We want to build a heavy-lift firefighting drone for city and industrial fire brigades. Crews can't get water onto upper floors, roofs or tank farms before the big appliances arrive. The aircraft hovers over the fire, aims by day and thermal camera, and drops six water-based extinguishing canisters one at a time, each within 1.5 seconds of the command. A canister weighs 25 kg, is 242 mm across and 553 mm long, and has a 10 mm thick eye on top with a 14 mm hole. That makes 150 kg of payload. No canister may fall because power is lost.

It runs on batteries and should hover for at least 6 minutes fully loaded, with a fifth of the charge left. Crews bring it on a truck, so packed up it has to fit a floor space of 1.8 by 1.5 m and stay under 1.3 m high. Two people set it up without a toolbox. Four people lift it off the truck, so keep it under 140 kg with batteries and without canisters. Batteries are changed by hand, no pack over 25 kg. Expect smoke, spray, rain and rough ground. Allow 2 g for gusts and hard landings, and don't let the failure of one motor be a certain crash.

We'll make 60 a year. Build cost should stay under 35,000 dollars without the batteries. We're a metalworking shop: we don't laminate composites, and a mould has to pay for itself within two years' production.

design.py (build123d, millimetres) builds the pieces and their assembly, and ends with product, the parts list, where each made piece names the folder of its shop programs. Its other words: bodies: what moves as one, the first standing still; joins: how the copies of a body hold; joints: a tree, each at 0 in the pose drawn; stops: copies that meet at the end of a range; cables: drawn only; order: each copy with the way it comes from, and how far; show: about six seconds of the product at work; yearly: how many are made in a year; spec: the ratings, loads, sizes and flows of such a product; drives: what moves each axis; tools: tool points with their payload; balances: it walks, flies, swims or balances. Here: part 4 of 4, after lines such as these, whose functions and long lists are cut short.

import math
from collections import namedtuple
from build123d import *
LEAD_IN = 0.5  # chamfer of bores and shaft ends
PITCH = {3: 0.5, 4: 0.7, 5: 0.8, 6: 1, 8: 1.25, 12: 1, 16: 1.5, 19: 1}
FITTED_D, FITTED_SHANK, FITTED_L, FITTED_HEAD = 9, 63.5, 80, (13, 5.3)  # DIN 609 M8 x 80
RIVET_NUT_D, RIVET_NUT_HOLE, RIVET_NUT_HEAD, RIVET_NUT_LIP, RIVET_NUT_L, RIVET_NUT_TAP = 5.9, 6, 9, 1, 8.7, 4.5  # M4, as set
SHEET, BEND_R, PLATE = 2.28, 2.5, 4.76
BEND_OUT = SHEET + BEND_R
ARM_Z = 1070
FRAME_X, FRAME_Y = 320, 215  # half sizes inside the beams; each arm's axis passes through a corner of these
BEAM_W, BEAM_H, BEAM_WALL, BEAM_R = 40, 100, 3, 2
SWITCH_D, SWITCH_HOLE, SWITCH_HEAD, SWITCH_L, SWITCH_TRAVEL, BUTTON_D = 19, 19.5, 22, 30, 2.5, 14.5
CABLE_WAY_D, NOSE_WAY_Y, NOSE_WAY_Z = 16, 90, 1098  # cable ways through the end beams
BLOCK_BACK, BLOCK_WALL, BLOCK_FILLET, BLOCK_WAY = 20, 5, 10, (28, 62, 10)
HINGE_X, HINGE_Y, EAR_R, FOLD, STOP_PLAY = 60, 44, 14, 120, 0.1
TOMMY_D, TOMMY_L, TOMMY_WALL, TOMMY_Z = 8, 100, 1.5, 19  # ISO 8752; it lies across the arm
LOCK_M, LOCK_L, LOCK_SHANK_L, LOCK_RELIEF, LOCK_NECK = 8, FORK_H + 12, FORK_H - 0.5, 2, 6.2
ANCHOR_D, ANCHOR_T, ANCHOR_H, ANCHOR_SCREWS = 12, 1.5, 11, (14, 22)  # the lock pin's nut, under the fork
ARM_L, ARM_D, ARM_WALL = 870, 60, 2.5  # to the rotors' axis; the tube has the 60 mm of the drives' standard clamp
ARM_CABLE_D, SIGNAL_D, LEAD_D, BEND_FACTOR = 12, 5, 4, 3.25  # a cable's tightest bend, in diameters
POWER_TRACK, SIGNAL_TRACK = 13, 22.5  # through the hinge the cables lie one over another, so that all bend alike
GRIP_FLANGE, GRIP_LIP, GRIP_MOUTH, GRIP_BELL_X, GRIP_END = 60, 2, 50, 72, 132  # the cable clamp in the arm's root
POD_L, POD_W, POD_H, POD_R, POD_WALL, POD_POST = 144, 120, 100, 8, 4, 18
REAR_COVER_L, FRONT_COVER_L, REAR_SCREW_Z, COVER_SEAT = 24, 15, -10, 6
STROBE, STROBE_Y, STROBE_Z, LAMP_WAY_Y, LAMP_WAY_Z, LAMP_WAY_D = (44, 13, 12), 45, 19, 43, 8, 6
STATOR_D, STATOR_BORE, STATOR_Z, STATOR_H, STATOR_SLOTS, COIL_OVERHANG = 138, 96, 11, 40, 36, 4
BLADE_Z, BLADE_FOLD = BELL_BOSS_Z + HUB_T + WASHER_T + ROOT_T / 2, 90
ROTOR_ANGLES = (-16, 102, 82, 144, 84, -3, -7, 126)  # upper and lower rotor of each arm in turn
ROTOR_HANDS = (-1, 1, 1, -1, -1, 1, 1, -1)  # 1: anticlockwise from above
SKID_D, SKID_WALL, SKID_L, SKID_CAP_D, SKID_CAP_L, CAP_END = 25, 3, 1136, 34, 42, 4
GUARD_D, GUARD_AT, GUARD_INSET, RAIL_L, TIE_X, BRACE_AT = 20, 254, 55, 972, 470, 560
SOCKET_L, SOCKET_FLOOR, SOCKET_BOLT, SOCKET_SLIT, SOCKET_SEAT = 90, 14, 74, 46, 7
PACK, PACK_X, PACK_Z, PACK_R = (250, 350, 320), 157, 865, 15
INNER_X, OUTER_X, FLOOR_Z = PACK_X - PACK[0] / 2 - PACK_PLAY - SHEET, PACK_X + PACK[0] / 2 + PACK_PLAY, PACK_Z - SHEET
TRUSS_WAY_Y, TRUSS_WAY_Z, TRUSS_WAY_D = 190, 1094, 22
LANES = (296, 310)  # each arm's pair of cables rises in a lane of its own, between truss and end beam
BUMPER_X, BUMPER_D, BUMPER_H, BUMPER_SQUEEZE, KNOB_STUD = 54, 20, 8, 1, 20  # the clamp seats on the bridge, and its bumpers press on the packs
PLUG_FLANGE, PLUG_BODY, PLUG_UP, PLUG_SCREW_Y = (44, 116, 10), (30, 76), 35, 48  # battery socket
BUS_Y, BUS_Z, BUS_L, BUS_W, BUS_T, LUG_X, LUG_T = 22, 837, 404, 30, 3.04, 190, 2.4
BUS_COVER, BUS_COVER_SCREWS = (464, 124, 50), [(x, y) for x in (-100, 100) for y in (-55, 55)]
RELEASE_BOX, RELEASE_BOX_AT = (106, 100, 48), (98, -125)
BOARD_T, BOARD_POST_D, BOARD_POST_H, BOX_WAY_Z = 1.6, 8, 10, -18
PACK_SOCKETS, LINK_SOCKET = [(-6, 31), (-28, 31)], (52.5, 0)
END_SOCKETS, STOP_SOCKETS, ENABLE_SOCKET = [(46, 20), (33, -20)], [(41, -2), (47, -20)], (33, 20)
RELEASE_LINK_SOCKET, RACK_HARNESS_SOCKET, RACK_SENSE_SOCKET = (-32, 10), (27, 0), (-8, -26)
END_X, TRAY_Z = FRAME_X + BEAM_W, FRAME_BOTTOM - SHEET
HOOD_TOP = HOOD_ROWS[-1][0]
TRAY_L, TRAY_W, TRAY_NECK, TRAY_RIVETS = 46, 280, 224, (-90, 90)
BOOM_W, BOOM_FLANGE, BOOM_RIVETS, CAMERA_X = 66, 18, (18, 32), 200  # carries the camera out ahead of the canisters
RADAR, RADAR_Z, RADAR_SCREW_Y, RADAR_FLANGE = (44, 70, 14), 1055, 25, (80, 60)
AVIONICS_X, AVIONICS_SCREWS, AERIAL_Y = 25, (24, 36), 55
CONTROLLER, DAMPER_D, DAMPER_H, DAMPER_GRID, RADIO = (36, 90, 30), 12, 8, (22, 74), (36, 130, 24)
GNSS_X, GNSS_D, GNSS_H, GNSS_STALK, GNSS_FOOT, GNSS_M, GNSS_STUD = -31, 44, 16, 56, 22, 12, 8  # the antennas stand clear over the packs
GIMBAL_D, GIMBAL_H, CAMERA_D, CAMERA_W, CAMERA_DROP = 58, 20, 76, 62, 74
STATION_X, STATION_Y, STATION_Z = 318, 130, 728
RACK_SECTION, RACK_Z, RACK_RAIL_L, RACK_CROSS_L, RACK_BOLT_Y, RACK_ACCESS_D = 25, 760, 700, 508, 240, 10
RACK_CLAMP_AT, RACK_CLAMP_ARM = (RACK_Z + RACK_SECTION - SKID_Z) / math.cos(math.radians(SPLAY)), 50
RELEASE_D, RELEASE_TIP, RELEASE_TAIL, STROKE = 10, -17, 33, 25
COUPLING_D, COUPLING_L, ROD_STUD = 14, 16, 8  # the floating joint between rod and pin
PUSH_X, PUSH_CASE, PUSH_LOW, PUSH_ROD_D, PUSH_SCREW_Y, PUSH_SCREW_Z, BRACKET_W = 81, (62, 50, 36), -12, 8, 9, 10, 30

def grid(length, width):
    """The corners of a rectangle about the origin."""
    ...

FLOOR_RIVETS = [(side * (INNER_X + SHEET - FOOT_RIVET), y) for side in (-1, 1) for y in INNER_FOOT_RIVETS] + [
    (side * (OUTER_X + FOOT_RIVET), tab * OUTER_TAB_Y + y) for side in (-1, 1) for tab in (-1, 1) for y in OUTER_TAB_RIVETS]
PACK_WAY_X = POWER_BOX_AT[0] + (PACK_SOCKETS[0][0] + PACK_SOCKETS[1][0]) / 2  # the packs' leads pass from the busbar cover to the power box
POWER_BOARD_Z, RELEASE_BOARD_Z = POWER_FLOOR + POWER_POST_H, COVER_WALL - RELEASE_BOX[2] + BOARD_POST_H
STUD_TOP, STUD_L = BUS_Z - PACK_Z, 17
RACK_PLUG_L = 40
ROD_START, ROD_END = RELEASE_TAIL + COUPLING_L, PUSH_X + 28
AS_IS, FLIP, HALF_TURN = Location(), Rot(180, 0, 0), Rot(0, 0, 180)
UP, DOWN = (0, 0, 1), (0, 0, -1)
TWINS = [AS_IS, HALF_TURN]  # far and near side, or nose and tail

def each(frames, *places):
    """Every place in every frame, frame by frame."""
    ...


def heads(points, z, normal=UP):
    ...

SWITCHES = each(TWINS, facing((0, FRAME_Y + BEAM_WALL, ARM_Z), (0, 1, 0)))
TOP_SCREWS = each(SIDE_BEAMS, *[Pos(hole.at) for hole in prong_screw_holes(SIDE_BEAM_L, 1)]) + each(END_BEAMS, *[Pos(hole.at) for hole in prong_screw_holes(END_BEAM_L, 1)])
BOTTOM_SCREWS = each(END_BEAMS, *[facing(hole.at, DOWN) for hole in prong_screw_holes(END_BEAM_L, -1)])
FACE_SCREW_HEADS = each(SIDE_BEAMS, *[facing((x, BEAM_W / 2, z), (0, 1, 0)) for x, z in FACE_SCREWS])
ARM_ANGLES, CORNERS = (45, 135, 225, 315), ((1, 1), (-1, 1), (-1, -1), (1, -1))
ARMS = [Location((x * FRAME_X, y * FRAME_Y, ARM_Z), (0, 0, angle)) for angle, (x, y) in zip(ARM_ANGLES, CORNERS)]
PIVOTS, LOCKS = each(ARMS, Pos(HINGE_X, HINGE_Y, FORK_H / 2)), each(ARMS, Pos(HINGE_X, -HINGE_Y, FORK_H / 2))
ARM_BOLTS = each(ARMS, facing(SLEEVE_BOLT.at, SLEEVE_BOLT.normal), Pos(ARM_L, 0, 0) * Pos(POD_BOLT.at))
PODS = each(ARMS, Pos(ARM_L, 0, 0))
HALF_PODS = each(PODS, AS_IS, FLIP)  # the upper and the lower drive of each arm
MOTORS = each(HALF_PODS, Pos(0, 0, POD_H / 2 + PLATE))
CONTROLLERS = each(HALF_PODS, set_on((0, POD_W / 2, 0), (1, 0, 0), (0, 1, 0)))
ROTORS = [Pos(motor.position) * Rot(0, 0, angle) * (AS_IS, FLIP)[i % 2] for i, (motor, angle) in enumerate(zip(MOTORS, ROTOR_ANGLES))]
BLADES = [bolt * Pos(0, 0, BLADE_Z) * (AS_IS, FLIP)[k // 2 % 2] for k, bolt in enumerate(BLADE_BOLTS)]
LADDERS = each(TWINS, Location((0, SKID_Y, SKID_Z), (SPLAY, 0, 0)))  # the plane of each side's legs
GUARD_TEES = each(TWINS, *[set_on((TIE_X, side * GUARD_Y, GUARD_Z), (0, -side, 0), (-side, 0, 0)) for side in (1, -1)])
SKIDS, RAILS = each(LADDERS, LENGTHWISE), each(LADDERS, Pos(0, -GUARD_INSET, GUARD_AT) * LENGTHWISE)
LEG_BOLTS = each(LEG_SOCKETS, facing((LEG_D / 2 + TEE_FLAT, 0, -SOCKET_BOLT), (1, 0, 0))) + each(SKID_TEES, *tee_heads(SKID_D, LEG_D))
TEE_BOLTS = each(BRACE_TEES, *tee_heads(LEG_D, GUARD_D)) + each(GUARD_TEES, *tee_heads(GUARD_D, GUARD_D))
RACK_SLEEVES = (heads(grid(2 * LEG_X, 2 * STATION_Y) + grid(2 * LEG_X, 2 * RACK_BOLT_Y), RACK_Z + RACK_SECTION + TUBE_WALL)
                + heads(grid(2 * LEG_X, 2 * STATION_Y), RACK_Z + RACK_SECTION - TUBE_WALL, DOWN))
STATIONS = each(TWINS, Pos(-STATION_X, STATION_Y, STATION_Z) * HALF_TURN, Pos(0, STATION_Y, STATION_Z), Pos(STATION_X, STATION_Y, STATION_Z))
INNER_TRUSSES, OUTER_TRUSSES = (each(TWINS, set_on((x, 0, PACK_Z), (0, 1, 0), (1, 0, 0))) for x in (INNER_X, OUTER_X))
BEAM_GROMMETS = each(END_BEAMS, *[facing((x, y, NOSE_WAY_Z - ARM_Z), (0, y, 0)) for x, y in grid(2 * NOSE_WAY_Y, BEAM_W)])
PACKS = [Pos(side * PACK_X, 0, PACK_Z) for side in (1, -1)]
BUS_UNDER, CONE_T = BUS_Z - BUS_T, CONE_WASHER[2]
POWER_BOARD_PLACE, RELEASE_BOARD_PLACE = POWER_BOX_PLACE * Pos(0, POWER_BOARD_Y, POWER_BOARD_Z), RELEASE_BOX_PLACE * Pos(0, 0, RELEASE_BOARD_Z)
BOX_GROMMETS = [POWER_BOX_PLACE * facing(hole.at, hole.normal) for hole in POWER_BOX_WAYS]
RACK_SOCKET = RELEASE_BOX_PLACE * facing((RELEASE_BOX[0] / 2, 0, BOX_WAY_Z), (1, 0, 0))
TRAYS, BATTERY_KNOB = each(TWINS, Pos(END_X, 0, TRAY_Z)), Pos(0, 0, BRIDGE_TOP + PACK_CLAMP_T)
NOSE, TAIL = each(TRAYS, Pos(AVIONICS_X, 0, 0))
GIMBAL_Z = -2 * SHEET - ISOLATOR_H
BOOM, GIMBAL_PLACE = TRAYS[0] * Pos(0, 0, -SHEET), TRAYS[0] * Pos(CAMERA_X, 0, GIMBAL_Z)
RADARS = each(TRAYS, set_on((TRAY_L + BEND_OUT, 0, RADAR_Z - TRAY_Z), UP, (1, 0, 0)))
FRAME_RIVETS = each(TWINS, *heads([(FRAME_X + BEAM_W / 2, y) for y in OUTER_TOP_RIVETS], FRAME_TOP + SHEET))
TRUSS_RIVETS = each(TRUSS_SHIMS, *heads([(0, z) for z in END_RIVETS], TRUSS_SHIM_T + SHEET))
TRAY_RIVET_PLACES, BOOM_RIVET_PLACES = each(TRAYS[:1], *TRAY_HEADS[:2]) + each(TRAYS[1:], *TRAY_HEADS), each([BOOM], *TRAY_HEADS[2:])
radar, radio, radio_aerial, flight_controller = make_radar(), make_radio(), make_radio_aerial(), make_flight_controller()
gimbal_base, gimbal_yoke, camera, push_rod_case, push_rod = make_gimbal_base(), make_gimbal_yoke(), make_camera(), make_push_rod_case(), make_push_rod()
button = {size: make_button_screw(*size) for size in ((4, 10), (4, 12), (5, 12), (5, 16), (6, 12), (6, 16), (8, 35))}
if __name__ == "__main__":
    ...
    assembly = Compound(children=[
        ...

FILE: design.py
        GIMBAL_PLACE * Pos(0, 0, -CAMERA_DROP) * camera,  # Camera-1
        *[GIMBAL_PLACE * place * button[4, 10] for place in heads(grid(*AVIONICS_SCREWS), SHEET)],  # Gimbal screw
        TAIL * Pos(0, 0, SHEET) * radio,  # Radio-1
        *[TAIL * place * button[4, 10] for place in heads(grid(*AVIONICS_SCREWS), 0, DOWN)],  # Radio screw
        *[TAIL * Pos(0, y, SHEET) * radio_aerial for y in (-AERIAL_Y, AERIAL_Y)],  # Radio aerial
    ])


# ---------------------------------------------------------------- product
def names(name, numbers):
    return [f"{name}-{n}" for n in numbers]


def first(name, count):
    return names(name, range(1, count + 1))


def share(name, count, unit):
    """The copies that belong to one of several like units, count to each; units are numbered from 0."""
    return names(name, range(count * unit + 1, count * (unit + 1) + 1))


def shares(counts, unit):
    return [copy for name, count in counts.items() for copy in share(name, count, unit)]


def point(place, *local):
    return [round(v, 3) for v in (place * Pos(*local)).position]


def way(place, *local):
    return [round(v, 6) for v in (place * Pos(*local)).position - place.position]


def blade_name(k):
    hand = ROTOR_HANDS[k // 2]
    return f"Blade {'ccw' if hand > 0 else 'cw'}-{2 * ROTOR_HANDS[:k // 2].count(hand) + k % 2 + 1}"


def made(material, finish, *pieces):
    return {name: {"folder": name.lower().replace(" ", "_"), "material": material, "finish": finish} for name in pieces}


def standard(name, *pieces, finish="blackened steel"):
    return {piece: {"bought": name, "finish": finish} for piece in pieces}


def unit(name, material, finish, grams, **more):
    return {"bought": name, "material": material, "finish": finish, "grams": grams, **more}


def thread(male, d, start, end, pitch=None):
    return {"male": male, "d": d, "pitch": pitch or PITCH[d], "from": list(start), "to": list(end)}


def tapped_holes(d, points, depth):
    return [thread(False, d, (x, y, 0), (x, y, depth)) for x, y in points]


BLACK, GREY = "#1b1c21 anodised aluminium", "#80817c anodised aluminium"
MOTOR = "frameless outrunner motor 138 x 40, 36 slots 42 poles, 45 rpm/V, 69 V 5.9 kW"
BLADE = "folding propeller blade 63 x 24 inch, {}, carbon laminate on a foam core, sold in pairs matched to 0.5 g"
ACTUATOR = "electric push rod actuator 12 V 2 A, 400 N, 25 mm/s, stroke 25, self-locking, with end switches, shut signal and manual override"
GIMBAL = "two-axis servo gimbal with brushless motors and day and thermal camera, Ethernet, 12 V 12 W"
SWITCH, RIVET = "latching push button switch M19, flush, two poles, 5 A, IP65", "blind rivet 4.8 x 10, dome, aluminium, grip 4 to 6"
CONNECTOR, ANTENNA = "sealed circular panel socket M16, 19 pins, keyed, 60 V 3 A", "four-system RTK satellite receiver on a stalk, M12 stud, 5 V 0.5 W"
PIECES = {
    **made("aluminium 6061-T6", GREY, "Side beam", "Power box"),
    **made("aluminium 6061-T6", BLACK, "End beam", "Pod bracket", "Leg socket", "L bracket", "Skid tee", "Brace tee",
           "Leg brace", "Guard clamp", "Guard rail", "Guard tee", "Guard tie", "Rack clamp", "Rack cross beam", "Rack rail", "U bracket", "Bridge", "Battery clamp"),
    **made("aluminium 6061-T6", "aluminium", "Bearing spacer", "Rack sleeve"),
    **made("aluminium 7075-T6", BLACK, "Corner block", "Arm sleeve", "Arm tube", "Motor plate", "Motor base", "Motor bell", "Shaft retainer", "Propeller hub", "Hub cap", "Leg", "Skid"),
    **made("aluminium 5052-H32", BLACK, "Cradle floor", "Inner truss", "Outer truss", "Avionics tray", "Camera boom", "Sway cup"),
    **made("aluminium 5052-H32", "aluminium", "Truss shim"),
    **made("stainless steel 420", "stainless steel", "Pivot pin", "Release pin", "Motor shaft"),
    **made("stainless steel 420", "blackened steel", "Lock pin"),
    **made("stainless steel 303", "stainless steel", "Blade bush"),
    **made("ASA", "black plastic", "End cover"),
    **made("PA12", "black plastic", "Front cover", "Rear cover", "Busbar cover", "Cable cleat", "Hinge guide", "Seal frame"),
    **made("PA12", "#6d6a6e plastic", "Release box"),
    **made("acetal (POM)", "black plastic", "Battery guide", "Battery key"),
    **made("copper", "tin", "Busbar"),
    **made("foam", "black rubber", "Sway pad"),  # closed-cell EPDM sponge, 25 kPa as squeezed
    **made("rubber EPDM", "black rubber", "Cable seal", "Cable clamp"),
    **made("FR4", "green plastic", "Power board", "Release board"),
    **made("aluminium 5052-H32", BLACK, "Gimbal plate"),
    # Every screw in a metal thread, and the floating joints of the release pins, are set with medium threadlocker
    **standard("ISO4762 M3x8", "Power board screw", "Anchor nut screw"),
    **standard("ISO4762 M3x12", "Actuator screw"),
    **standard("ISO4762 M4x12", "Controller screw", "Front cover screw", "Rear cover screw"),
    **standard("ISO4762 M5x16", "Station screw"),
    **standard("ISO4762 M5x20", "Guard pinch screw"),
    **standard("ISO4762 M5x25", "Rail pinch screw"),
    **standard("ISO4762 M5x35", "Tee bolt"),
    **standard("ISO4762 M5x45", "Leg bolt"),
    **standard("ISO4762 M6x16", "Foot screw"),
    **standard("ISO4762 M6x20", "Leg socket screw", "Rack pinch screw"),
    **standard("ISO4762 M6x45", "Hub screw"),
    **standard("ISO4762 M6x65", "Rack bolt"),
    **standard("ISO4762 M8x25", "Lug bolt", finish="zinc steel"),
    **standard("ISO7380 M4x10", "Power box screw", "Radar screw", "Gimbal screw", "Radio screw"),
    **standard("ISO7380 M4x12", "End cover screw", "Cup screw"),
    **standard("ISO7380 M5x12", "Bridge screw", "Battery socket screw", "Beam face screw"),
    **standard("ISO7380 M6x12", "Frame screw"),
    **standard("ISO7380 M6x16", "Plate screw"),
    **standard("ISO7380 M5x16", "Retainer screw"),
    **standard("ISO7380 M8x35", "Blade bolt"),
    **standard("TAPPING 2.9x9.5", "Release board screw"),
    **standard("TAPPING 4.2x13", "Tub screw", "Guide screw", "Seal screw"),
    **standard("TAPPING 4.2x16", "Cleat screw"),
    **standard("ISO7040 M5", "Leg nut", "Tee nut"),
    **standard("ISO7040 M6", "Rack nut"),
    **standard("ISO7040 M8", "Arm nut"),
    **standard("ISO7040 M8", "Lug nut", "Stud nut", finish="zinc steel"),
    **standard("BEARING 6004", "Bearing outer ring", "Bearing inner ring", finish="steel"),
    "Floor rivet": unit(RIVET, "aluminium", "aluminium", 1.2, set=True),
    "Frame rivet": unit(RIVET, "aluminium", "aluminium", 1.2, set=True),
    "Truss rivet": unit(RIVET, "aluminium", "aluminium", 1.2, set=True),
    "Boom rivet": unit("blind rivet 4.8 x 12, dome, aluminium, grip 6 to 8", "aluminium", "aluminium", 1.3, set=True),
    "Arm bolt": unit("hexagon fitted bolt DIN 609 M8 x 80, 10.9, shank 9 k6", "steel", "blackened steel", 44, threads=[thread(True, 8, (0, 0, -FITTED_SHANK - LEAD_IN), (0, 0, -FITTED_L))]),
    "Tommy bar": unit("slotted spring pin ISO 8752 8 x 100, heavy duty, 42.76 kN", "spring steel", "blackened steel", 22.4),
    "Conical washer": unit("conical spring washer DIN 6796 M8, 8.4 x 18 x 2", "spring steel", "zinc steel", 3.1),
    "Floating joint": unit("floating joint M5 for push rods, 0.5 offset, 5 degrees, 1 kN", "steel", "nickel", 17,
                           threads=[thread(True, 5, (0, 0, 0), (0, 0, -ROD_STUD)), thread(False, 5, (0, 0, COUPLING_L), (0, 0, COUPLING_L - ROD_STUD - 1))]),
    "Blade ccw": unit(BLADE.format("anticlockwise"), "carbon fibre", "#14161c plastic", 330),
    "Blade cw": unit(BLADE.format("clockwise"), "carbon fibre", "#14161c plastic", 330),
    "Hinge bush": unit("flanged composite bush 12 x 14 x 12, flange 20", "mild steel strip with sintered bronze and PTFE lining", "tin-plated steel", 4.9),
    "Slide bush": unit("wrapped composite bush 10 x 12 x 20", "mild steel strip with sintered bronze and PTFE lining", "tin-plated steel", 5.1),
    "Anchor nut": unit("self-locking floating anchor nut M8, one lug, nylon insert, zinc-plated", "zinc steel", "zinc steel", 7.5,
                       threads=[thread(False, LOCK_M, (0, 0, 0), (0, 0, ANCHOR_H))]),
    "Rivet nut": unit("blind rivet nut M4, flat head, sheet 0.5-3, steel", "zinc steel", "zinc steel", 1.38, set=True,
                      threads=[thread(False, 4, (0, 0, RIVET_NUT_TAP - RIVET_NUT_L), (0, 0, -RIVET_NUT_L))]),
    "Bumper": unit("self-adhesive rubber foot 20 x 8, 6 kg", "rubber", "black rubber", 2.1),
    "Cable tie": unit("cable tie 4.8 x 200, nylon, 220 N", "PA6", "black plastic", 1.2, flexible=True),
    "Gap pad": unit("self-adhesive thermal gap pad 78 x 48 x 2, 3 W/m K", "silicone", "grey rubber", 22),
    "Circlip": unit("shaft circlip DIN 471 12 x 1, groove 11.5 x 1.1", "spring steel", "blackened steel", 0.5, flexible=True),
    "Shim": unit("shim ring 20 x 26 x 1, steel", "steel", "steel", 1.7),
    "Friction washer": unit("PTFE washer 12 x 24 x 1", "PTFE", "black plastic", 0.7),
    "Skid cap": unit("rubber end cap over tube dia. 25", "rubber EPDM", "#55565a rubber", 22),
    "Rail plug": unit("rubber end plug for 20 x 2 tube", "rubber EPDM", "black rubber", 4),
    "Grommet": unit("rubber grommet, hole 16, bore 13", "rubber EPDM", "black rubber", 0.8),
    "Truss grommet": unit("rubber grommet, hole 22, bore 19", "rubber EPDM", "black rubber", 1.1),
    "Stator": unit(MOTOR, "electrical steel and copper", "#4a2c1c paint", 2500),
    "Magnet ring": unit(MOTOR, "steel and neodymium", "nickel", 640),
    "Speed controller": unit("sensorless motor controller 18S 78 V, 160 A, 300 A peak, CAN with PWM back-up, lamp output, IPX6", "aluminium", BLACK, 1000),
    "Strobe": unit("LED strobe 12 V 3 W", "PC", "#e8e6d8 plastic", 8),
    "Navigation lamp": unit("LED navigation lamp 12 V 2 W", "PC", "#30343a plastic", 6),
    "Battery": unit("lithium battery pack 18S 69 V 46 Ah 600 A, with management board, thermistors, fuse, pre-charge, main switch and a 5 A fused auxiliary output", "ABS case", "#9a9894 plastic", 20000),
    "Battery socket": unit("blind-mate battery socket, floating and touch-proof, 2 x 400 A (600 A peak), signal pins, M8 studs", "PA6 and copper", "black plastic", 260,
                           threads=tapped_holes(5, [(0, -PLUG_SCREW_Y), (0, PLUG_SCREW_Y)], PLUG_FLANGE[2])
                           + [thread(True, 8, (0, y, STUD_TOP), (0, y, STUD_TOP - STUD_L)) for y in (-BUS_Y, BUS_Y)]),
    "Arm cable lug": unit("tubular cable lug 35 mm2, M8", "copper, tinned", "tin", 11),
    "Star knob": unit("star knob 40, M8x20 stud with locking patch, DIN 6336", "PA6 and steel", "black plastic", 30, threads=[thread(True, 8, (0, 0, 0), (0, 0, -KNOB_STUD))]),
    "Switch body": unit(SWITCH, "stainless steel 304", "blackened steel", 21.6, threads=[thread(True, SWITCH_D, (0, 0, 0), (0, 0, -16))]),
    "Switch button": unit(SWITCH, "stainless steel 304", "#4a1414 paint", 3.6),
    "Switch nut": unit(SWITCH, "nickel brass", "nickel", 4.2, threads=tapped_holes(SWITCH_D, [(0, 0)], 3)),
    "Rack socket": unit(CONNECTOR, "nickel brass", "nickel", 14, threads=[thread(True, CABLE_WAY_D, (0, 0, 0), (0, 0, -10))]),
    "Rack socket nut": unit(CONNECTOR, "nickel brass", "nickel", 3, threads=tapped_holes(CABLE_WAY_D, [(0, 0)], 3)),
    "Rack plug": unit("sealed circular cable plug, 19 contacts, keyed, push-pull, 60 V 3 A", "PA6", "black plastic", 25),
    "Actuator case": unit(ACTUATOR, "aluminium", GREY, 220,
                          threads=[thread(False, 3, (PUSH_X, y, PUSH_SCREW_Z), (PUSH_X + 8, y, PUSH_SCREW_Z)) for y in (-PUSH_SCREW_Y, PUSH_SCREW_Y)]),
    "Actuator rod": unit(ACTUATOR, "stainless steel 304", "stainless steel", 20, threads=[thread(True, 5, (ROD_START, 0, 0), (ROD_START - ROD_STUD, 0, 0))]),
    "Canister": unit("water-based fire extinguishing canister 25 kg", "HDPE", "#821624 plastic", 25000, prop=True),
    "Radar": unit("obstacle radar 77 GHz, CAN, 12 V 3 W", "PC", "black plastic", 70, threads=tapped_holes(4, [(0, -RADAR_SCREW_Y), (0, RADAR_SCREW_Y)], 10)),
    "Satellite antenna": unit(ANTENNA, "ABS", "black plastic", 55, threads=[thread(True, GNSS_M, (0, 0, 0), (0, 0, -GNSS_STUD))]),
    "Antenna nut": unit(ANTENNA, "nickel brass", "nickel", 2, threads=tapped_holes(GNSS_M, [(0, 0)], 3)),
    "Damper": unit("gel vibration damper 12 x 8, self-adhesive", "silicone", "blue rubber", 1),
    "Flight controller": unit("flight controller with three inertial units, three CAN buses, Ethernet switch and two supply inputs, 12 V 6 W", "aluminium", "dark grey paint", 110),
    "Gimbal isolator": unit("gimbal damping ball 18 x 16 for holes of 8, with anti-drop pin, 200 g, 0.6 N/mm", "silicone", "black rubber", 3),
    "Gimbal base": unit(GIMBAL, "aluminium", BLACK, 120, threads=tapped_holes(4, grid(*AVIONICS_SCREWS), -10)),
    "Gimbal yoke": unit(GIMBAL, "aluminium", BLACK, 140),
    "Camera": unit(GIMBAL, "aluminium", BLACK, 330),
    "Radio": unit("control and video radio 2.4 GHz, Ethernet, 12 V 8 W", "aluminium", BLACK, 140,
                  threads=tapped_holes(4, grid(*AVIONICS_SCREWS), 10) + [thread(False, 6, (0, y, 0), (0, y, 6), 0.75) for y in (-AERIAL_Y, AERIAL_Y)]),
    "Radio aerial": unit("rod aerial 2.4 GHz", "TPU", "black plastic", 12, threads=[thread(True, 6, (0, 0, 0), (0, 0, 6), 0.75)]),
}

# Copies to each arm and each rotor
ON_ARM = {"Arm sleeve": 1, "Hinge bush": 4, "Cable clamp": 2, "Arm tube": 1, "Arm bolt": 2, "Arm nut": 2, "Pod bracket": 1, "Motor plate": 2, "Plate screw": 8,
          "Speed controller": 2, "Controller screw": 8, "Front cover": 1, "Rear cover": 1, "Front cover screw": 2, "Rear cover screw": 2, "Navigation lamp": 1,
          "Strobe": 2, "Motor base": 2, "Foot screw": 8, "Stator": 2, "Bearing outer ring": 4}
ON_ROTOR = {"Motor bell": 1, "Magnet ring": 1, "Motor shaft": 1, "Bearing inner ring": 2, "Bearing spacer": 1, "Shim": 1, "Shaft retainer": 1, "Retainer screw": 2,
            "Propeller hub": 1, "Hub cap": 1, "Hub screw": 4, "Blade bolt": 2, "Blade bush": 2, "Friction washer": 4}
ROTOR_NAMES = [f"{level} rotor {arm}" for arm in range(1, 5) for level in ("upper", "lower")]
BUTTON_NAMES = ("release enable button", "stop button")
BODIES = {
    "frame": ["Side beam-1"],
    **{f"arm {i + 1}": shares(ON_ARM, i) for i in range(4)},
    **{f"lock {i + 1}": shares({"Lock pin": 1, "Tommy bar": 1}, i) for i in range(4)},
    **{f"battery {i + 1}": share("Battery", 1, i) for i in range(2)},
    "battery clamp": ["Battery clamp-1", *first("Bumper", 2)],
    "battery knob": ["Star knob-1"],
    **{name: shares(ON_ROTOR, i) for i, name in enumerate(ROTOR_NAMES)},
    **{f"blade {k + 1}": [blade_name(k)] for k in range(16)},
    **{f"release {i + 1}": shares({"Release pin": 1, "Floating joint": 1, "Actuator rod": 1}, i) for i in range(6)},
    **{f"canister {i + 1}": share("Canister", 1, i) for i in range(6)},
    **{name: share("Switch button", 1, i) for i, name in enumerate(BUTTON_NAMES)},
    "gimbal yoke": ["Gimbal yoke-1"],
    "camera": ["Camera-1"],
}


def pairs(how, these, those):
    """Joins each of those to the one of these that it belongs to."""
    return [[copy, these[i * len(these) // len(those)], how] for i, copy in enumerate(those)]


JOINS = [
    *pairs("press", first("Arm sleeve", 4), first("Hinge bush", 16)),
    *pairs("glue", first("Side beam", 2), first("Corner block", 4)),
    *pairs("glue", first("End beam", 2), names("Corner block", (1, 4, 2, 3))),
    *pairs("glue", first("Corner block", 4), first("Hinge guide", 4)),
    *pairs("press", first("Lock pin", 4), first("Tommy bar", 4)),
    *pairs("glue", first("Arm sleeve", 4), first("Arm tube", 4)),
    *pairs("press", first("Arm bolt", 8)[::2], first("Cable clamp", 8)),
    *pairs("clamp", first("Arm tube", 4), first("Pod bracket", 4)),
    *pairs("glue", first("Front cover", 4), first("Navigation lamp", 4)),
    *pairs("glue", first("Rear cover", 4), first("Strobe", 8)),
    *pairs("glue", first("Motor base", 8), first("Stator", 8)),
    *pairs("glue", first("Motor bell", 8), first("Magnet ring", 8)),
    *pairs("press", first("Motor bell", 8), first("Motor shaft", 8)),
    *pairs("press", first("Motor base", 8), first("Bearing outer ring", 16)),
    *[join for clamp in ("Leg socket", "Skid tee", "Brace tee", "Guard clamp", "Rack clamp") for join in pairs("clamp", first("Leg", 4), first(clamp, 4))],
    *pairs("clamp", first("Guard rail", 2), first("Guard clamp", 4)),
    *pairs("clamp", first("Guard rail", 2), names("Guard tee", (1, 4, 2, 3))),
    *pairs("press", first("Skid", 2), first("Skid cap", 4)),
    *pairs("press", first("Guard rail", 2), first("Rail plug", 4)),
    *pairs("press", first("Inner truss", 2), first("Truss grommet", 4)),
    *pairs("press", first("End beam", 2), first("Grommet", 8)),
    *pairs("press", ["Power box-1"], ["Truss grommet-5", "Grommet-9"]),
    *pairs("glue", first("Sway cup", 6), first("Sway pad", 6)),
    *pairs("glue", ["Avionics tray-1"], first("Damper", 4)),
    *pairs("glue", ["Flight controller-1"], first("Damper", 4)),
    *pairs("press", ["Camera boom-1"], first("Gimbal isolator", 4)),
    *pairs("press", ["Gimbal plate-1"], first("Gimbal isolator", 4)),
    *pairs("press", first("U bracket", 6), first("Slide bush", 12)),
    *pairs("glue", ["Battery clamp-1"], first("Bumper", 2)),
    *pairs("tie", first("Rack rail", 2), first("Cable tie", 8)),
    ["Grommet-10", "Avionics tray-1", "press"],
    ["Gap pad-1", "Power box-1", "glue"],
    ["Rack plug-1", "Rack socket-1", "press"],  # it latches, and its sleeve is pulled to free it
]


def joint(name, kind, on, moves, place, axis, **more):
    return {"name": name, "type": kind, "on": on, "moves": moves, "at": point(place, 0, 0, 0), "axis": way(place, *axis), **more}


LOCK_TURNS, KNOB_TURNS = 360 * LOCK_L / PITCH[LOCK_M], 360 * (KNOB_STUD + 1) / PITCH[8]
CLAMP_LIFT, PACK_LIFT, ROD_SPEED = 320, 300, 25
CANISTER_DROP, STOW_ANGLES, FOLD_AHEAD = 700, (90, 110), 90
# Before the arms fold, each propeller is turned across its arm and both blades are laid back along it; the lower ones stand off, clear of the camera
STOWED = {name: (ARM_ANGLES[i // 2] + STOW_ANGLES[i % 2] - ROTOR_ANGLES[i]) % 360 for i, name in enumerate(ROTOR_NAMES)}
BLADES_LAID_BACK = {f"blade fold {k + 1}": BLADE_FOLD * (1 - 2 * (k % 2)) for k in range(16)}
JOINTS = [
    *[joint(f"lock {i + 1}", "screw", "frame", f"lock {i + 1}", place, UP, pitch=PITCH[LOCK_M], range=[0, LOCK_TURNS], comes_out=True) for i, place in enumerate(LOCKS)],
    # Each arm comes to lie where the next one stood, so that one is swung square first
    *[joint(f"arm fold {i + 1}", "hinge", "frame", f"arm {i + 1}", place, UP, range=[0, FOLD],
            after={**STOWED, **BLADES_LAID_BACK, f"lock {i + 1}": LOCK_TURNS, f"arm fold {(i + 1) % 4 + 1}": FOLD_AHEAD}) for i, place in enumerate(PIVOTS)],
    *[joint(name, "hinge", f"arm {i // 2 + 1}", name, Pos(ROTORS[i].position), UP) for i, name in enumerate(ROTOR_NAMES)],
    *[joint(f"blade fold {k + 1}", "hinge", ROTOR_NAMES[k // 2], f"blade {k + 1}", place, UP, range=[-BLADE_FOLD, BLADE_FOLD],
            holds_by=[f"Friction washer-{2 * k + 2}", blade_name(k)]) for k, place in enumerate(BLADES)],
    *[joint(f"release {i + 1}", "slide", "frame", f"release {i + 1}", place, (1, 0, 0), range=[0, STROKE]) for i, place in enumerate(STATIONS)],
    *[joint(f"drop {i + 1}", "slide", "frame", f"canister {i + 1}", place, DOWN, range=[0, CANISTER_DROP], comes_out=True,
            holds_by=[f"Release pin-{i + 1}", f"Canister-{i + 1}"], after={f"release {i + 1}": STROKE}) for i, place in enumerate(STATIONS)],
    joint("battery knob", "screw", "frame", "battery knob", BATTERY_KNOB, UP, pitch=PITCH[8], range=[0, KNOB_TURNS], comes_out=True),
    joint("battery clamp", "slide", "frame", "battery clamp", BATTERY_KNOB, UP, range=[0, CLAMP_LIFT], comes_out=True, holds_by="hand", after={"battery knob": KNOB_TURNS}),
    *[joint(f"battery {i + 1}", "slide", "frame", f"battery {i + 1}", place, UP, range=[0, PACK_LIFT], comes_out=True, holds_by="hand",
            after={"battery knob": KNOB_TURNS, "battery clamp": CLAMP_LIFT}) for i, place in enumerate(PACKS)],
    *[joint(name, "slide", "frame", name, place, DOWN, range=[0, SWITCH_TRAVEL]) for name, place in zip(BUTTON_NAMES, SWITCHES)],
    joint("camera pan", "hinge", "frame", "gimbal yoke", GIMBAL_PLACE, UP, range=[-150, 150]),
    joint("camera tilt", "hinge", "gimbal yoke", "camera", GIMBAL_PLACE * Pos(0, 0, -CAMERA_DROP), (0, 1, 0), range=[-20, 90]),
]
STOPS = [
    *[{"joint": f"arm fold {i}", "at": angle, "between": [f"Arm sleeve-{i}", f"Corner block-{i}"]} for i in range(1, 5) for angle in (0, FOLD)],
    *[{"joint": f"blade fold {k + 1}", "at": side * BLADE_FOLD, "between": [blade_name(k), f"Propeller hub-{k // 2 + 1}"]} for k in range(16) for side in (-1, 1)],
]
DRIVES = [
    *[{"joint": name, "by": [f"Stator-{i + 1}", f"Magnet ring-{i + 1}"], "rated": 34, "peak": 60, "speed": 13200, "brake": False} for i, name in enumerate(ROTOR_NAMES)],
    # The push rods need no brake: their screws lock themselves
    *[{"joint": f"release {i}", "by": [f"Actuator case-{i}", f"Actuator rod-{i}"], "rated": 400, "peak": 500, "speed": ROD_SPEED, "brake": False} for i in range(1, 7)],
    {"joint": "camera pan", "by": ["Gimbal base-1", "Gimbal yoke-1"], "rated": 0.3, "peak": 0.6, "speed": 90, "brake": False},
    {"joint": "camera tilt", "by": ["Gimbal yoke-1", "Camera-1"], "rated": 0.3, "peak": 0.6, "speed": 90, "brake": False},
]


def put(copies, direction=UP, travel=40, place=AS_IS, **more):
    """A step of assembly; the direction is given in the frame of place."""
    coming = {} if "path" in more else {"from": way(place, *direction), "travel": travel}
    return {"put": [copies] if isinstance(copies, str) else copies, **coming, **more}


def put_each(copies, places, travel=40, direction=UP):
    """Screws, nuts and the like, each along its own axis; those that come the same way share a step."""
    steps = {}
    for copy, place in zip(copies, places):
        steps.setdefault(tuple(way(place, *direction)), []).append(copy)
    return [put(together, heading, travel) for heading, together in steps.items()]


def group(name, start, *steps):
    return {"group": name, "steps": [{"put": [start]}, *steps]}


def frame_order():
    return [
        {"put": ["Side beam-1"]}, put("Corner block-1", (1, 0, 0), 70), put("Corner block-2", (-1, 0, 0), 70),
        put(first("End beam", 2), (0, -1, 0), 70),
        group("near side", "Side beam-2", put("Corner block-3", (-1, 0, 0), 70), put("Corner block-4", (1, 0, 0), 70)),
        put("@near side", (0, -1, 0), 70),
        *put_each(first("Frame screw", len(TOP_SCREWS + BOTTOM_SCREWS)), TOP_SCREWS + BOTTOM_SCREWS), *put_each(first("Beam face screw", 8), FACE_SCREW_HEADS),
        *put_each(first("Hinge guide", 4), ARMS, direction=(-1, 0, 0)),
        *[put(shares({"Switch body": 1, "Switch button": 1}, i), UP, 80, place) for i, place in enumerate(SWITCHES)],
        *put_each(first("Switch nut", 2), SWITCHES, direction=DOWN),
        *put_each(first("Grommet", 8), BEAM_GROMMETS, 10), put(first("Rivet nut", 4), UP, 15),
        put(first("Leg socket", 4), DOWN), put(first("Leg socket screw", 16), DOWN), put(first("Anchor nut", 4), DOWN), put(first("Anchor nut screw", 8), DOWN),
    ]


def gear_order():
    steps = []
    for i, ladder in enumerate(LADDERS):
        left, right, n = 2 * i + 1, 2 * i + 2, i + 1
        steps += [
            put(share("Leg", 2, i), DOWN, SOCKET_L, ladder),
            put(share("Rack clamp", 2, i), DOWN, RACK_CLAMP_AT + 20, ladder), put(share("Rack pinch screw", 2, i), (1, 0, 0), 40, ladder),
            group(f"brace {n}", f"Leg brace-{n}", put(f"Brace tee-{left}", (-1, 0, 0), 40, ladder), put(f"Brace tee-{right}", (1, 0, 0), 40, ladder)),
            put(f"@brace {n}", DOWN, BRACE_AT + 20, ladder),
            put(share("Guard clamp", 2, i), DOWN, GUARD_AT + 20, ladder), put(share("Guard pinch screw", 2, i), (1, 0, 0), 40, ladder),
            put(f"Guard rail-{n}", (1, 0, 0), RAIL_L), put(share("Rail pinch screw", 2, i), UP, 40, ladder),
            put(share("Skid tee", 2, i), DOWN, 40, ladder), put(f"Skid-{n}", (1, 0, 0), SKID_L),
        ]
    for i, twin in enumerate(TWINS):
        steps += [
            group(f"tie {i + 1}", f"Guard tie-{i + 1}", *put_each(share("Guard tee", 2, i), GUARD_TEES[2 * i:], direction=(-1, 0, 0))),
            put(f"@tie {i + 1}", (1, 0, 0), 40, twin),
        ]
    return steps + [
        *put_each(first("Leg bolt", 12) + first("Tee bolt", 8), LEG_BOLTS + TEE_BOLTS, 50),
        *put_each(first("Leg nut", 12) + first("Tee nut", 8), LEG_BOLTS + TEE_BOLTS, 15, DOWN),
        *put_each(first("Skid cap", 4) + first("Rail plug", 4), each(SKIDS + RAILS, AS_IS, FLIP), 50),
    ]


def rack_order():
    steps = []
    for i, station in enumerate(STATIONS):
        n = i + 1
        steps += [
            group(f"clevis {n}", f"U bracket-{n}", put(f"Slide bush-{2 * n - 1}", (1, 0, 0), 30, station), put(f"Slide bush-{2 * n}", (-1, 0, 0), 30, station)),
            group(f"actuator {n}", f"L bracket-{n}", put([f"Actuator case-{n}", f"Actuator rod-{n}"], (1, 0, 0), 50, station),
                  put(share("Actuator screw", 2, i), (-1, 0, 0), 15, station), put(f"Floating joint-{n}", (-1, 0, 0), 20, station), put(f"Release pin-{n}", (-1, 0, 0), 20, station),
                  put(f"@clevis {n}", (-1, 0, 0), 80, station), put(f"Sway cup-{n}", DOWN), put(share("Cup screw", 4, i), DOWN), put(f"Sway pad-{n}", DOWN)),
        ]
    return steps + [
        group("rack", "Rack cross beam-1", put(first("Rack rail", 2), DOWN), put("Rack cross beam-2"), *put_each(first("Rack sleeve", 12), RACK_SLEEVES, 30),
              put(first("Rack bolt", 4), UP, 70), put(first("Rack nut", 4), DOWN, 15),
              *[put(f"@actuator {n}", DOWN) for n in range(1, 7)], put(first("Station screw", 12), UP, 50)),
        put("@rack", (1, 0, 0), 900), put(share("Rack bolt", 4, 1), DOWN, 70), put(share("Rack nut", 4, 1), UP, 15),
        {"put": first("Cable tie", 8), "in_place": "tied"},
    ]


def cradle_order():
    inner, outer, washers = ("Battery guide-1", "Battery key-2"), ("Battery key-1", "Battery guide-2"), first("Conical washer", 12)
    return [
        *[group(f"truss {i + 1}", f"Inner truss-{i + 1}", put([inner[i], *share("Truss grommet", 2, i)], UP, 20, place),
                put(share("Guide screw", 2, i), DOWN, 20, place)) for i, place in enumerate(INNER_TRUSSES)],
        *[group(f"truss {i + 3}", f"Outer truss-{i + 1}", put(outer[i], DOWN, 20, place), put([f"Guide screw-{i + 5}", f"Cable cleat-{i + 1}"], UP, 20, place),
                put(f"Cleat screw-{i + 1}", UP, 40, place)) for i, place in enumerate(OUTER_TRUSSES)],
        *[group(f"busbar {i + 1}", f"Busbar-{i + 1}", put(share("Arm cable lug", 4, i)[::2]), put(share("Arm cable lug", 4, i)[1::2], DOWN),
                put(share("Conical washer", 4, i)[::2], DOWN), put(share("Lug bolt", 2, i), DOWN),
                put(share("Conical washer", 4, i)[1::2]), put(share("Lug nut", 2, i))) for i in range(2)],
        group("power box", "Power box-1", put("Gap pad-1", UP, 60), put("Power board-1", UP, 60), put(first("Power board screw", 4), UP, 60),
              *put_each(["Truss grommet-5", "Grommet-9"], BOX_GROMMETS, 10)),
        group("release box", "Release box-1", put("Release board-1", UP, 60), put(first("Release board screw", 4), UP, 60),
              put("Rack socket-1", (1, 0, 0), 20), put("Rack socket nut-1", path=[[-10, 0, 0], [0, 0, 40]])),
        group("cradle", "Cradle floor-1", put(first("Battery socket", 2), UP, 60), put(first("Battery socket screw", 4), DOWN),
              put("@busbar 1", DOWN), put("@busbar 2", DOWN), put(washers[8:], DOWN), put(first("Stud nut", 4), DOWN),
              put("@power box", DOWN), put(first("Power box screw", 4)), put("@release box", DOWN), put(share("Tub screw", 4, 1)),
              *[put(f"@truss {n}") for n in range(1, 5)], put(first("Floor rivet", len(FLOOR_RIVETS)), DOWN),
              put("Busbar cover-1", DOWN, 60), put(share("Tub screw", 4, 0)),
              put("Bridge-1"), *put_each(first("Bridge screw", 4), each(INNER_TRUSSES, AS_IS, AS_IS))),
        put("@cradle", UP, 330), put(first("Frame rivet", len(FRAME_RIVETS)), UP, 20), put(first("Truss shim", 4), UP, 100),
        *put_each(first("Truss rivet", len(TRUSS_RIVETS)), TRUSS_RIVETS, 20), put("Rack plug-1", (1, 0, 0), 20),
    ]


def avionics_order():
    def radar(i):
        return [put(f"Radar-{i + 1}", UP, 20, RADARS[i]), put(share("Radar screw", 2, i), DOWN, 20, RADARS[i])]

    return [
        group("nose", "Avionics tray-1", *radar(0), put("Grommet-10"), put(first("Damper", 4)), put("Flight controller-1", UP, 60)),
        group("tail", "Avionics tray-2", *radar(1), put("Radio-1", UP, 60), put(first("Radio screw", 4), DOWN), put(first("Radio aerial", 2), DOWN)),
        group("gimbal", "Gimbal plate-1", put(first("Gimbal isolator", 4), UP, 10), put(["Gimbal base-1", "Gimbal yoke-1", "Camera-1"], DOWN), put(first("Gimbal screw", 4))),
        group("boom", "Camera boom-1", put("@gimbal", DOWN)),
        put("@nose", DOWN, 70), put("@tail", DOWN, 70), put(first("Frame rivet", len(FRAME_RIVETS + TRAY_RIVET_PLACES))[len(FRAME_RIVETS):], DOWN),
        put("@boom", DOWN, 30), put(first("Boom rivet", 4), DOWN),
        *[group(f"cover {n}", f"End cover-{n}", put(f"Satellite antenna-{n}", UP, 20), put(f"Antenna nut-{n}", DOWN, 160)) for n in (1, 2)],
        put("@cover 1", UP, 160), put("@cover 2", UP, 160), put(first("End cover screw", 4), UP, 60),
    ]


def motor_order(i):
    n, motor = i + 1, MOTORS[i]
    lower, upper = ([f"Bearing outer ring-{2 * i + k}", f"Bearing inner ring-{2 * i + k}"] for k in (1, 2))
    return [
        group(f"bell {n}", f"Motor bell-{n}", put(f"Motor shaft-{n}", UP, 70, motor), put(f"Magnet ring-{n}", DOWN, 50, motor), put(f"Shim-{n}", DOWN, 60, motor)),
        group(f"motor {n}", f"Motor base-{n}", put(f"Stator-{n}", UP, 60, motor), put(lower, DOWN, 30, motor), put(f"Bearing spacer-{n}", UP, 50, motor),
              put(upper, UP, 30, motor), put(f"@bell {n}", UP, 60, motor), put(f"Shaft retainer-{n}", DOWN, 20, motor), put(share("Retainer screw", 2, i), DOWN, 30, motor),
              put(f"Motor plate-{n}", DOWN, 20, motor), put(share("Foot screw", 4, i), DOWN, 30, motor)),
    ]

def arm_order(i):
    """The cables are drawn in with the tube, and landed on the controllers from above, before the upper motor shuts the pod."""
    n, arm, upper, lower, outward, inward = i + 1, ARMS[i], 2 * i, 2 * i + 1, (1, 0, 0), (-1, 0, 0)

    def motor(k):
        return [put(f"@motor {k + 1}", UP, 20, MOTORS[k]), put(share("Plate screw", 4, k), UP, 80, MOTORS[k])]

    bolts = ARM_BOLTS[2 * i:2 * i + 2]
    return [
        *motor_order(upper), *motor_order(lower),
        group(f"pod {n}", f"Pod bracket-{n}", put(f"Rear cover-{n}", inward, 60, arm), put(share("Rear cover screw", 2, i), inward, 40, arm),
              put(share("Strobe", 2, i), inward, 20, arm),
              *[step for k in (upper, lower) for step in (put(f"Speed controller-{k + 1}", UP, 20, CONTROLLERS[k]), put(share("Controller screw", 4, k), UP, 60, CONTROLLERS[k]))],
              *motor(lower)),
        group(f"arm {n}", f"Arm sleeve-{n}", put(share("Hinge bush", 2, 2 * i)), put(share("Hinge bush", 2, 2 * i + 1), DOWN),
              put(f"Arm tube-{n}", outward, 120, arm), *[put(half, inward, 100, arm) for half in share("Cable clamp", 2, i)], put(f"@pod {n}", outward, 100, arm),
              *put_each(share("Arm bolt", 2, i), bolts, 90), *put_each(share("Arm nut", 2, i), bolts, 15, DOWN), *motor(upper),
              put(f"Front cover-{n}", outward, 20, arm), put(share("Front cover screw", 2, i), outward, 30, arm), put(f"Navigation lamp-{n}", outward, 20, arm)),
        group(f"lock {n}", f"Lock pin-{n}", put(f"Tommy bar-{n}", (0, 1, 0), TOMMY_L, arm)),
        put(f"@arm {n}", outward, 100, arm), put(f"Pivot pin-{n}", UP, 110), put(f"@lock {n}", UP, 110), put(f"Circlip-{n}", DOWN, 10),
    ]


def propeller_order(i):
    n, rotor, washers = i + 1, ROTORS[i], share("Friction washer", 4, i)
    return [
        group(f"propeller {n}", f"Propeller hub-{n}", put(share("Blade bush", 2, i), UP, 30, rotor), put(washers[::2], UP, 30, rotor),
              put([blade_name(2 * i), blade_name(2 * i + 1)], UP, 30, rotor), put(washers[1::2], UP, 30, rotor),
              put(f"Hub cap-{n}", UP, 20, rotor), put(share("Blade bolt", 2, i), UP, 40, rotor)),
        put(f"@propeller {n}", UP, 20, rotor), put(share("Hub screw", 4, i), UP, 50, rotor),
    ]


def loading_order():
    return [
        put("Cable seal-1"), put("Seal frame-1"), put(first("Seal screw", 2)),  # last, when every lead is plugged in
        put(first("Battery", 2), UP, PACK_LIFT), group("clamp", "Battery clamp-1", put(first("Bumper", 2), DOWN)), put("@clamp", UP, CLAMP_LIFT), put("Star knob-1", UP, CLAMP_LIFT),
        *[put(f"Canister-{i + 1}", DOWN, 620, aside={copy: way(station, STROKE, 0, 0) for copy in BODIES[f"release {i + 1}"]}) for i, station in enumerate(STATIONS)],
    ]


ORDER = [*frame_order(), *gear_order(), *rack_order(), *cradle_order(), *avionics_order(),
         *[step for i in range(4) for step in arm_order(i)], *[step for i in range(8) for step in propeller_order(i)], *loading_order()]


def spin(turns, stowed=False):
    return {name: 360 * turns * hand + STOWED[name] * stowed for name, hand in zip(ROTOR_NAMES, ROTOR_HANDS)}


DROP_ORDER = (1, 4, 3, 6, 2, 5)  # one at a time, from opposite places
SHOW = [
    {"move": {**spin(1), "camera pan": -60, "camera tilt": 45, f"release {DROP_ORDER[0]}": STROKE}, "seconds": STROKE / ROD_SPEED, "steady": True},
    *[{"move": {**spin(turn), "camera pan": 0, "camera tilt": 90, f"drop {now}": CANISTER_DROP, f"release {then}": STROKE}, "seconds": STROKE / ROD_SPEED, "steady": True}
      for turn, (now, then) in enumerate(zip(DROP_ORDER, DROP_ORDER[1:]), 2)],
    {"move": {**spin(7, stowed=True), f"drop {DROP_ORDER[-1]}": CANISTER_DROP}, "seconds": 0.8, "steady": True},
    {"move": {**BLADES_LAID_BACK, **{f"lock {i}": LOCK_TURNS for i in range(1, 5)}}, "seconds": 0.9},
    {"move": {f"arm fold {i}": FOLD for i in range(1, 5)}, "seconds": 1.2},
]


def cable(d, finish, *runs):
    """A cable through the corners of its runs, each (body, place, corners); every corner is rounded."""
    corners = [(body, (place * Pos(*corner)).position) for body, place, points in runs for corner in points]
    ways = [(b - a).normalized() for (_, a), (_, b) in zip(corners, corners[1:])]
    through = [(*corners[0], ways[0])]
    for (body, corner), before, after in zip(corners[1:], ways, ways[1:]):
        reach = BEND_FACTOR * d * math.tan(math.radians(before.get_angle(after)) / 2)
        through += [(body, corner - before * reach, before), (body, corner + after * reach, after)] if reach > 0.5 else [(body, corner, after)]
    through.append((*corners[-1], ways[-1]))
    return {"d": d, "finish": finish, "through": [[body, [round(v, 2) for v in at], [round(v, 4) for v in heading]] for body, at, heading in through]}


RED_WIRE, BLACK_WIRE, GREY_WIRE = "#7a1418 rubber", "black rubber", "#303236 rubber"
LUG_END, ESC_FACE = LUG_X + 31, POD_W / 2 - POD_WALL - 2
BOARD_TOP, DRIVER_TOP, WAY_Z = FLOOR_Z + POWER_BOARD_Z + BOARD_T, FLOOR_Z + RELEASE_BOARD_Z + BOARD_T, FLOOR_Z + BOX_WAY_Z
BOW_Z, BOWS = (915, 985), (8, 34)  # each arm's pair bows away from its corner, past the aircraft's middle
BIGHT_Y, BIGHT_X, BIGHT_Z, TWIST_X = 203, (260, 200), 1025, (160, 430, 700)
# A lead's track along a side beam, its lane behind the end beam, its place in the beam's way, and where it comes down under the cover
Track = namedtuple("Track", "side lane way z down")
FRONT_TRACK = Track(210, 303, NOSE_WAY_Y, NOSE_WAY_Z + 3.5, AVIONICS_X + 8)
OUTER_TRACK = Track(TRUSS_WAY_Y + 4, 299, NOSE_WAY_Y + 3, NOSE_WAY_Z - 2, AVIONICS_X - 7)
INNER_TRACK = Track(TRUSS_WAY_Y - 4, 292, NOSE_WAY_Y - 3, NOSE_WAY_Z - 2, AVIONICS_X)


def on_power_board(socket):
    return point(POWER_BOARD_PLACE, *socket, 0)[:2]


def to_avionics(track, end, side):
    """From the lane behind an end beam, through it, to the flight controller in the nose or the radio in the tail."""
    x, port, port_z = end * (END_X + track.down), (CONTROLLER if end > 0 else RADIO)[1] / 2, TRAY_Z + SHEET + 16
    return [(end * track.lane, side * track.way, track.z), (x, side * track.way, track.z), (x, side * track.way, port_z), (x, side * port, port_z)]


def round_the_corner(track, end, side):
    return [(end * track.lane, side * track.side, track.z), *to_avionics(track, end, side)]


def arm_cable(i, d, finish, in_frame, z, in_tube):
    """Through the hinge's guide and the clamp in the arm's root, and along the tube to a controller."""
    return cable(d, finish, ("frame", AS_IS, in_frame), ("frame", ARMS[i], [(BLOCK_WALL, 0, z)]),
                 (f"arm {i + 1}", ARMS[i], [(GRIP_BELL_X, 0, z), (GRIP_END, 0, z), (TWIST_X[0], 0, z), *in_tube]))


def arm_cables(i):
    """Folding draws 73 mm through the guide. The power cables' free bows give 97 and spring back; the signal lead has a bight. All are in braided sleeves."""
    body, pod, (sx, sy) = f"arm {i + 1}", PODS[i], CORNERS[i]
    lane, z = (LANES[0], BUS_Z + ARM_CABLE_D / 2) if sx == sy else (LANES[1], BUS_UNDER - ARM_CABLE_D / 2)
    cables = []
    for bar, colour in ((1, RED_WIRE), (-1, BLACK_WIRE)):
        x, y, bow, track = sx * lane, bar * BUS_Y, -sy * BOWS[bar != sy], -bar * sy * POWER_TRACK
        route = [(sx * LUG_END, y, z), (x, y, z), (x, y, BOW_Z[0]), (x, bow, BOW_Z[1]), (x, bow, ARM_Z + track), (x, sy * (FRAME_Y + lane - FRAME_X), ARM_Z + track)]
        twist = [(TWIST_X[1], -track / math.sqrt(2), track / math.sqrt(2)), (TWIST_X[2], -track, 0)]  # a quarter turn, to pass both bolts
        cables.append(arm_cable(i, ARM_CABLE_D, BLACK_WIRE, route, track, [*twist, (ARM_L + 8, -track, 0), (ARM_L + 8, math.copysign(ESC_FACE, -track), 0)]))
        cables.append(cable(9, colour, (body, pod, [(22, -ESC_FACE, 12 * bar), (22, ESC_FACE, 12 * bar)])))
    track, high = FRONT_TRACK if sx > 0 else OUTER_TRACK, ARM_Z + SIGNAL_TRACK
    near, far = BIGHT_X[::sx]  # a front arm's lead doubles back, and so makes a loop
    route = [*to_avionics(track, 1, sy)[::-1], (track.lane, sy * (PACK[1] / 2 - 10 if sx > 0 else track.side), track.z),
             (sx * near, sy * track.side, track.z), (sx * near, sy * track.side, BIGHT_Z), (sx * far, sy * BIGHT_Y, BIGHT_Z), (sx * far, sy * BIGHT_Y, high),
             (sx * (FRAME_X + BIGHT_Y - FRAME_Y), sy * BIGHT_Y, high)]
    cables.append(arm_cable(i, SIGNAL_D, GREY_WIRE, route, SIGNAL_TRACK, [(TWIST_X[2], 12, 19), (ARM_L - 10, 12, 19), (ARM_L - 10, ESC_FACE, 19)]))
    cables.append(cable(LEAD_D, GREY_WIRE, (body, pod, [(-15, -ESC_FACE, -20), (-15, ESC_FACE, -20)])))
    for half in HALF_PODS[2 * i:2 * i + 2]:
        for z, x, y in ((6, 63.2, -3.3), (13, 63.2, 3.3), (20, 57.5, 0)):
            cables.append(cable(6, BLACK_WIRE, (body, half, [(35, ESC_FACE, z), (35, 34, z), (x, y, z), (x, y, POD_H / 2 + PLATE + STATOR_Z - COIL_OVERHANG)])))
    for side in (-1, 1):
        y = side * LAMP_WAY_Y
        cables.append(cable(2.5, BLACK_WIRE, (body, pod, [(-POD_L / 2 - REAR_COVER_L, y, LAMP_WAY_Z), (-30, y, LAMP_WAY_Z), (-30, side * ESC_FACE, LAMP_WAY_Z)])))
    return cables + [cable(2.5, BLACK_WIRE, (body, pod, [(POD_L / 2 + FRONT_COVER_L, 0, 0), (45, 0, 0), (30, 30, 0), (30, ESC_FACE, 0)]))]


def end_cables(end, tray, unit_top):
    """From the power box to the nose or the tail, and on to its radar and satellite antenna."""
    (x, y), track = on_power_board(END_SOCKETS[end < 0]), INNER_TRACK
    radar_z, stud_z = RADAR_Z + 10 - TRAY_Z, HOOD_TOP - GNSS_STUD - TRAY_Z
    return [
        cable(SIGNAL_D, GREY_WIRE, ("frame", AS_IS, [(x, y, BOARD_TOP), (x, y, track.z), (x, -track.side, track.z), *round_the_corner(track, end, -1)])),
        cable(2, BLACK_WIRE, ("frame", tray, [(AVIONICS_X, 0, unit_top), (AVIONICS_X, 0, radar_z), (TRAY_L + BEND_OUT, 0, radar_z)])),
        cable(3, BLACK_WIRE, ("frame", tray, [(14, 0, unit_top), (14, 0, stud_z - 12), (GNSS_X, 0, stud_z - 12), (GNSS_X, 0, stud_z)])),
    ]


def video_cables():
    """Ethernet from the gimbal to the flight controller's switch, and from there to the radio."""
    port, low, z = CAMERA_X - GIMBAL_D / 2, GIMBAL_Z - GIMBAL_H / 2, -SHEET - GIMBAL_H / 2
    bow = [(port, 0, low), (port - 30, 0, low), (port - 70, 0, z)]  # free, so that the gimbal floats
    return [cable(LEAD_D, GREY_WIRE, ("frame", TRAYS[0], [*bow, (AVIONICS_X, 0, z), (AVIONICS_X, 0, SHEET + DAMPER_H)])),
            cable(SIGNAL_D, GREY_WIRE, ("frame", AS_IS, [*round_the_corner(INNER_TRACK, 1, 1)[::-1], *round_the_corner(INNER_TRACK, -1, 1)]))]


def release_cable(i):
    (x, y, z), inward, lane = point(STATIONS[i], PUSH_X + PUSH_CASE[0] - 20, 0, 6), 86, RACK_Z + 6 + 5 * (i % 3)
    plug, drop, side = RELEASE_BOX_AT[0] + RELEASE_BOX[0] / 2 + 3 + RACK_PLUG_L, 212 + 4.5 * i, math.copysign(1, y)
    across, rail, step = [(drop, inward, lane)] if side > 0 else [], side * (STATION_Y - RACK_SECTION / 2 - 2.2), math.copysign(36, x - drop)
    return cable(LEAD_D, BLACK_WIRE, ("frame", AS_IS, [(plug, RELEASE_BOX_AT[1], WAY_Z), (drop, RELEASE_BOX_AT[1], WAY_Z), (drop, -inward, lane), *across,
                                                       (drop + step, rail, lane), (x - step, rail, lane),
                                                       (x, side * inward, lane), (x, side * inward, z), (x, y - side * PUSH_CASE[1] / 2, z)]))


def cradle_cables():
    link, tail = on_power_board(LINK_SOCKET), FRAME_Y + BEAM_WALL - SWITCH_L
    inlet, outlet, sense = (point(RELEASE_BOARD_PLACE, *socket, 0)[:2] for socket in (RELEASE_LINK_SOCKET, RACK_HARNESS_SOCKET, RACK_SENSE_SOCKET))
    x, y, z = point(RACK_SOCKET, 0, 0, -10)
    routes = [[(*link, BOARD_TOP), (*link, WAY_Z), (*inlet, WAY_Z), (*inlet, DRIVER_TOP)], [(*outlet, DRIVER_TOP), (*outlet, z - 2.5), (x, y, z - 2.5)],
              [(*sense, DRIVER_TOP), (*sense, z + 2.5), (x - 10, y, z + 2.5), (x, y, z + 2.5)]]
    for socket, side in zip(PACK_SOCKETS, (1, -1)):
        (x, y), slot = on_power_board(socket), PACK_WAY_X + side * 2.3
        routes.append([(side * (PACK_X - PLUG_BODY[0] / 2), 0, WAY_Z), (slot, 0, WAY_Z), (slot, -BUS_COVER[1] / 2 - 10, WAY_Z), (x, y, WAY_Z), (x, y, BOARD_TOP)])
    for x, y in map(on_power_board, STOP_SOCKETS):
        routes.append([(x, -tail, ARM_Z), (x, y, ARM_Z), (x, y, BOARD_TOP)])
    x, y = on_power_board(ENABLE_SOCKET)
    routes.append([(0, tail, ARM_Z), (0, tail - 12, ARM_Z), (x, y, ARM_Z), (x, y, BOARD_TOP)])
    return [cable(LEAD_D, GREY_WIRE, ("frame", AS_IS, route)) for route in routes]


# Supply rails; hover currents and torques are for a take-off at 276 kg, and at 292 kg are 9% and 6% higher
#   69 V (76 full), drives: two packs in parallel, 600 A each, through their own fuses and main switches to the sockets and busbars; about 620 A in a loaded hover.
#         One 35 mm2 pair to each pod (155 A in hover, 300 A with all rotors at the packs' limit), with 16 mm2 links to its second controller.
#   69 V, auxiliary: each pack's own fused output, ahead of its main switch, by its socket's lead and a diode to the power board; either pack alone will do.
#   12 V A and 12 V B, 3.3 A each: two converters with fuses of their own. Both feed the flight controller (0.5 A) and, through diodes, the radio (0.7 A).
#         A also feeds the gimbal (1 A), B the radars (0.5 A); every branch has its fuse. Neither carries over 2.2 A, with the other dead.
#   12 V R, 3.3 A: a third converter, for the release board alone (2.1 A, one rod at a time), through the release enable button.
#   All three converters lie on the power box's floor through the gap pad.
# Motors: each stator takes three 10 mm2 leads from its own sensorless controller (160 A, 300 A peak; 28 N m and 130 A in a loaded hover); no encoder, no brake.
#   The controllers live on the 69 V alone, and feed the strobes and the navigation lamp from their own lamp outputs.
# Commands: one grey lead from the flight controller to each pod, with CAN and a PWM back-up for each controller.
#   CAN 1 is a line from pod 1 through the flight controller to pod 3, CAN 2 from pod 2 to pod 4; the last controller at each end has the 120 ohm.
#   CAN 3 is a line from the nose through the power board to the tail, ended in the two radars, with stubs under 0.3 m to the packs and the release board.
# Releases: six H-bridges on the release board, limited to 2 A, one cable to each push rod through the rack plug; it brings back the rod's shut signal.
#   Canisters are hung with the stop button pressed and the motors dead; without any power, a hexagon key winds a rod.
# Sensors: each radar and satellite receiver has one lead to the flight controller or the radio. Heading comes from the two receivers, 658 mm apart: there is no compass.
# The gimbal has its own drivers and encoders.
# The stop button has a pole, a lead and a socket for each pack, and opens the loop that keeps that pack's main switch shut; one broken loop drops one pack only.
#   It lies between the rotors: while they turn, they are stopped by radio.
# The boards' LEDs are for the bench: they show only with a box taken off.
# Leads end in latching plugs, of another size for each use, on the boards' sockets and on the bought units; these plugs are left undrawn
CABLES = [*[lead for i in range(4) for lead in arm_cables(i)], *cradle_cables(), *video_cables(), *[release_cable(i) for i in range(6)],
          *end_cables(1, TRAYS[0], SHEET + DAMPER_H + CONTROLLER[2]), *end_cables(-1, TRAYS[1], SHEET + RADIO[2])]

product = {
    "name": "Heavy-lift firefighting drone",
    "yearly": 60,
    "pieces": PIECES,
    "bodies": BODIES,
    "joins": JOINS,
    "joints": JOINTS,
    "stops": STOPS,
    "drives": DRIVES,
    "tools": [{"on": f"U bracket-{i + 1}", "at": point(station, 0, 0, 0), "payload_kg": 25} for i, station in enumerate(STATIONS)],
    "balances": True,
    "cables": CABLES,
    "order": ORDER,
    "show": SHOW,
    "spec": {
        "grams": 126000,
        "volts": 69,
        "loads": [{"on": "Pod bracket-1", "newtons": 1410, "way": list(UP), "at": point(PODS[0], 0, 0, 0)},  # two rotors' peak thrust, each taken alone; one over the other they give about 1150
                  {"on": "Release pin-2", "newtons": 490, "way": list(DOWN), "at": point(STATIONS[1], 0, 0, 0)}],  # a canister at 2 g
    },
}
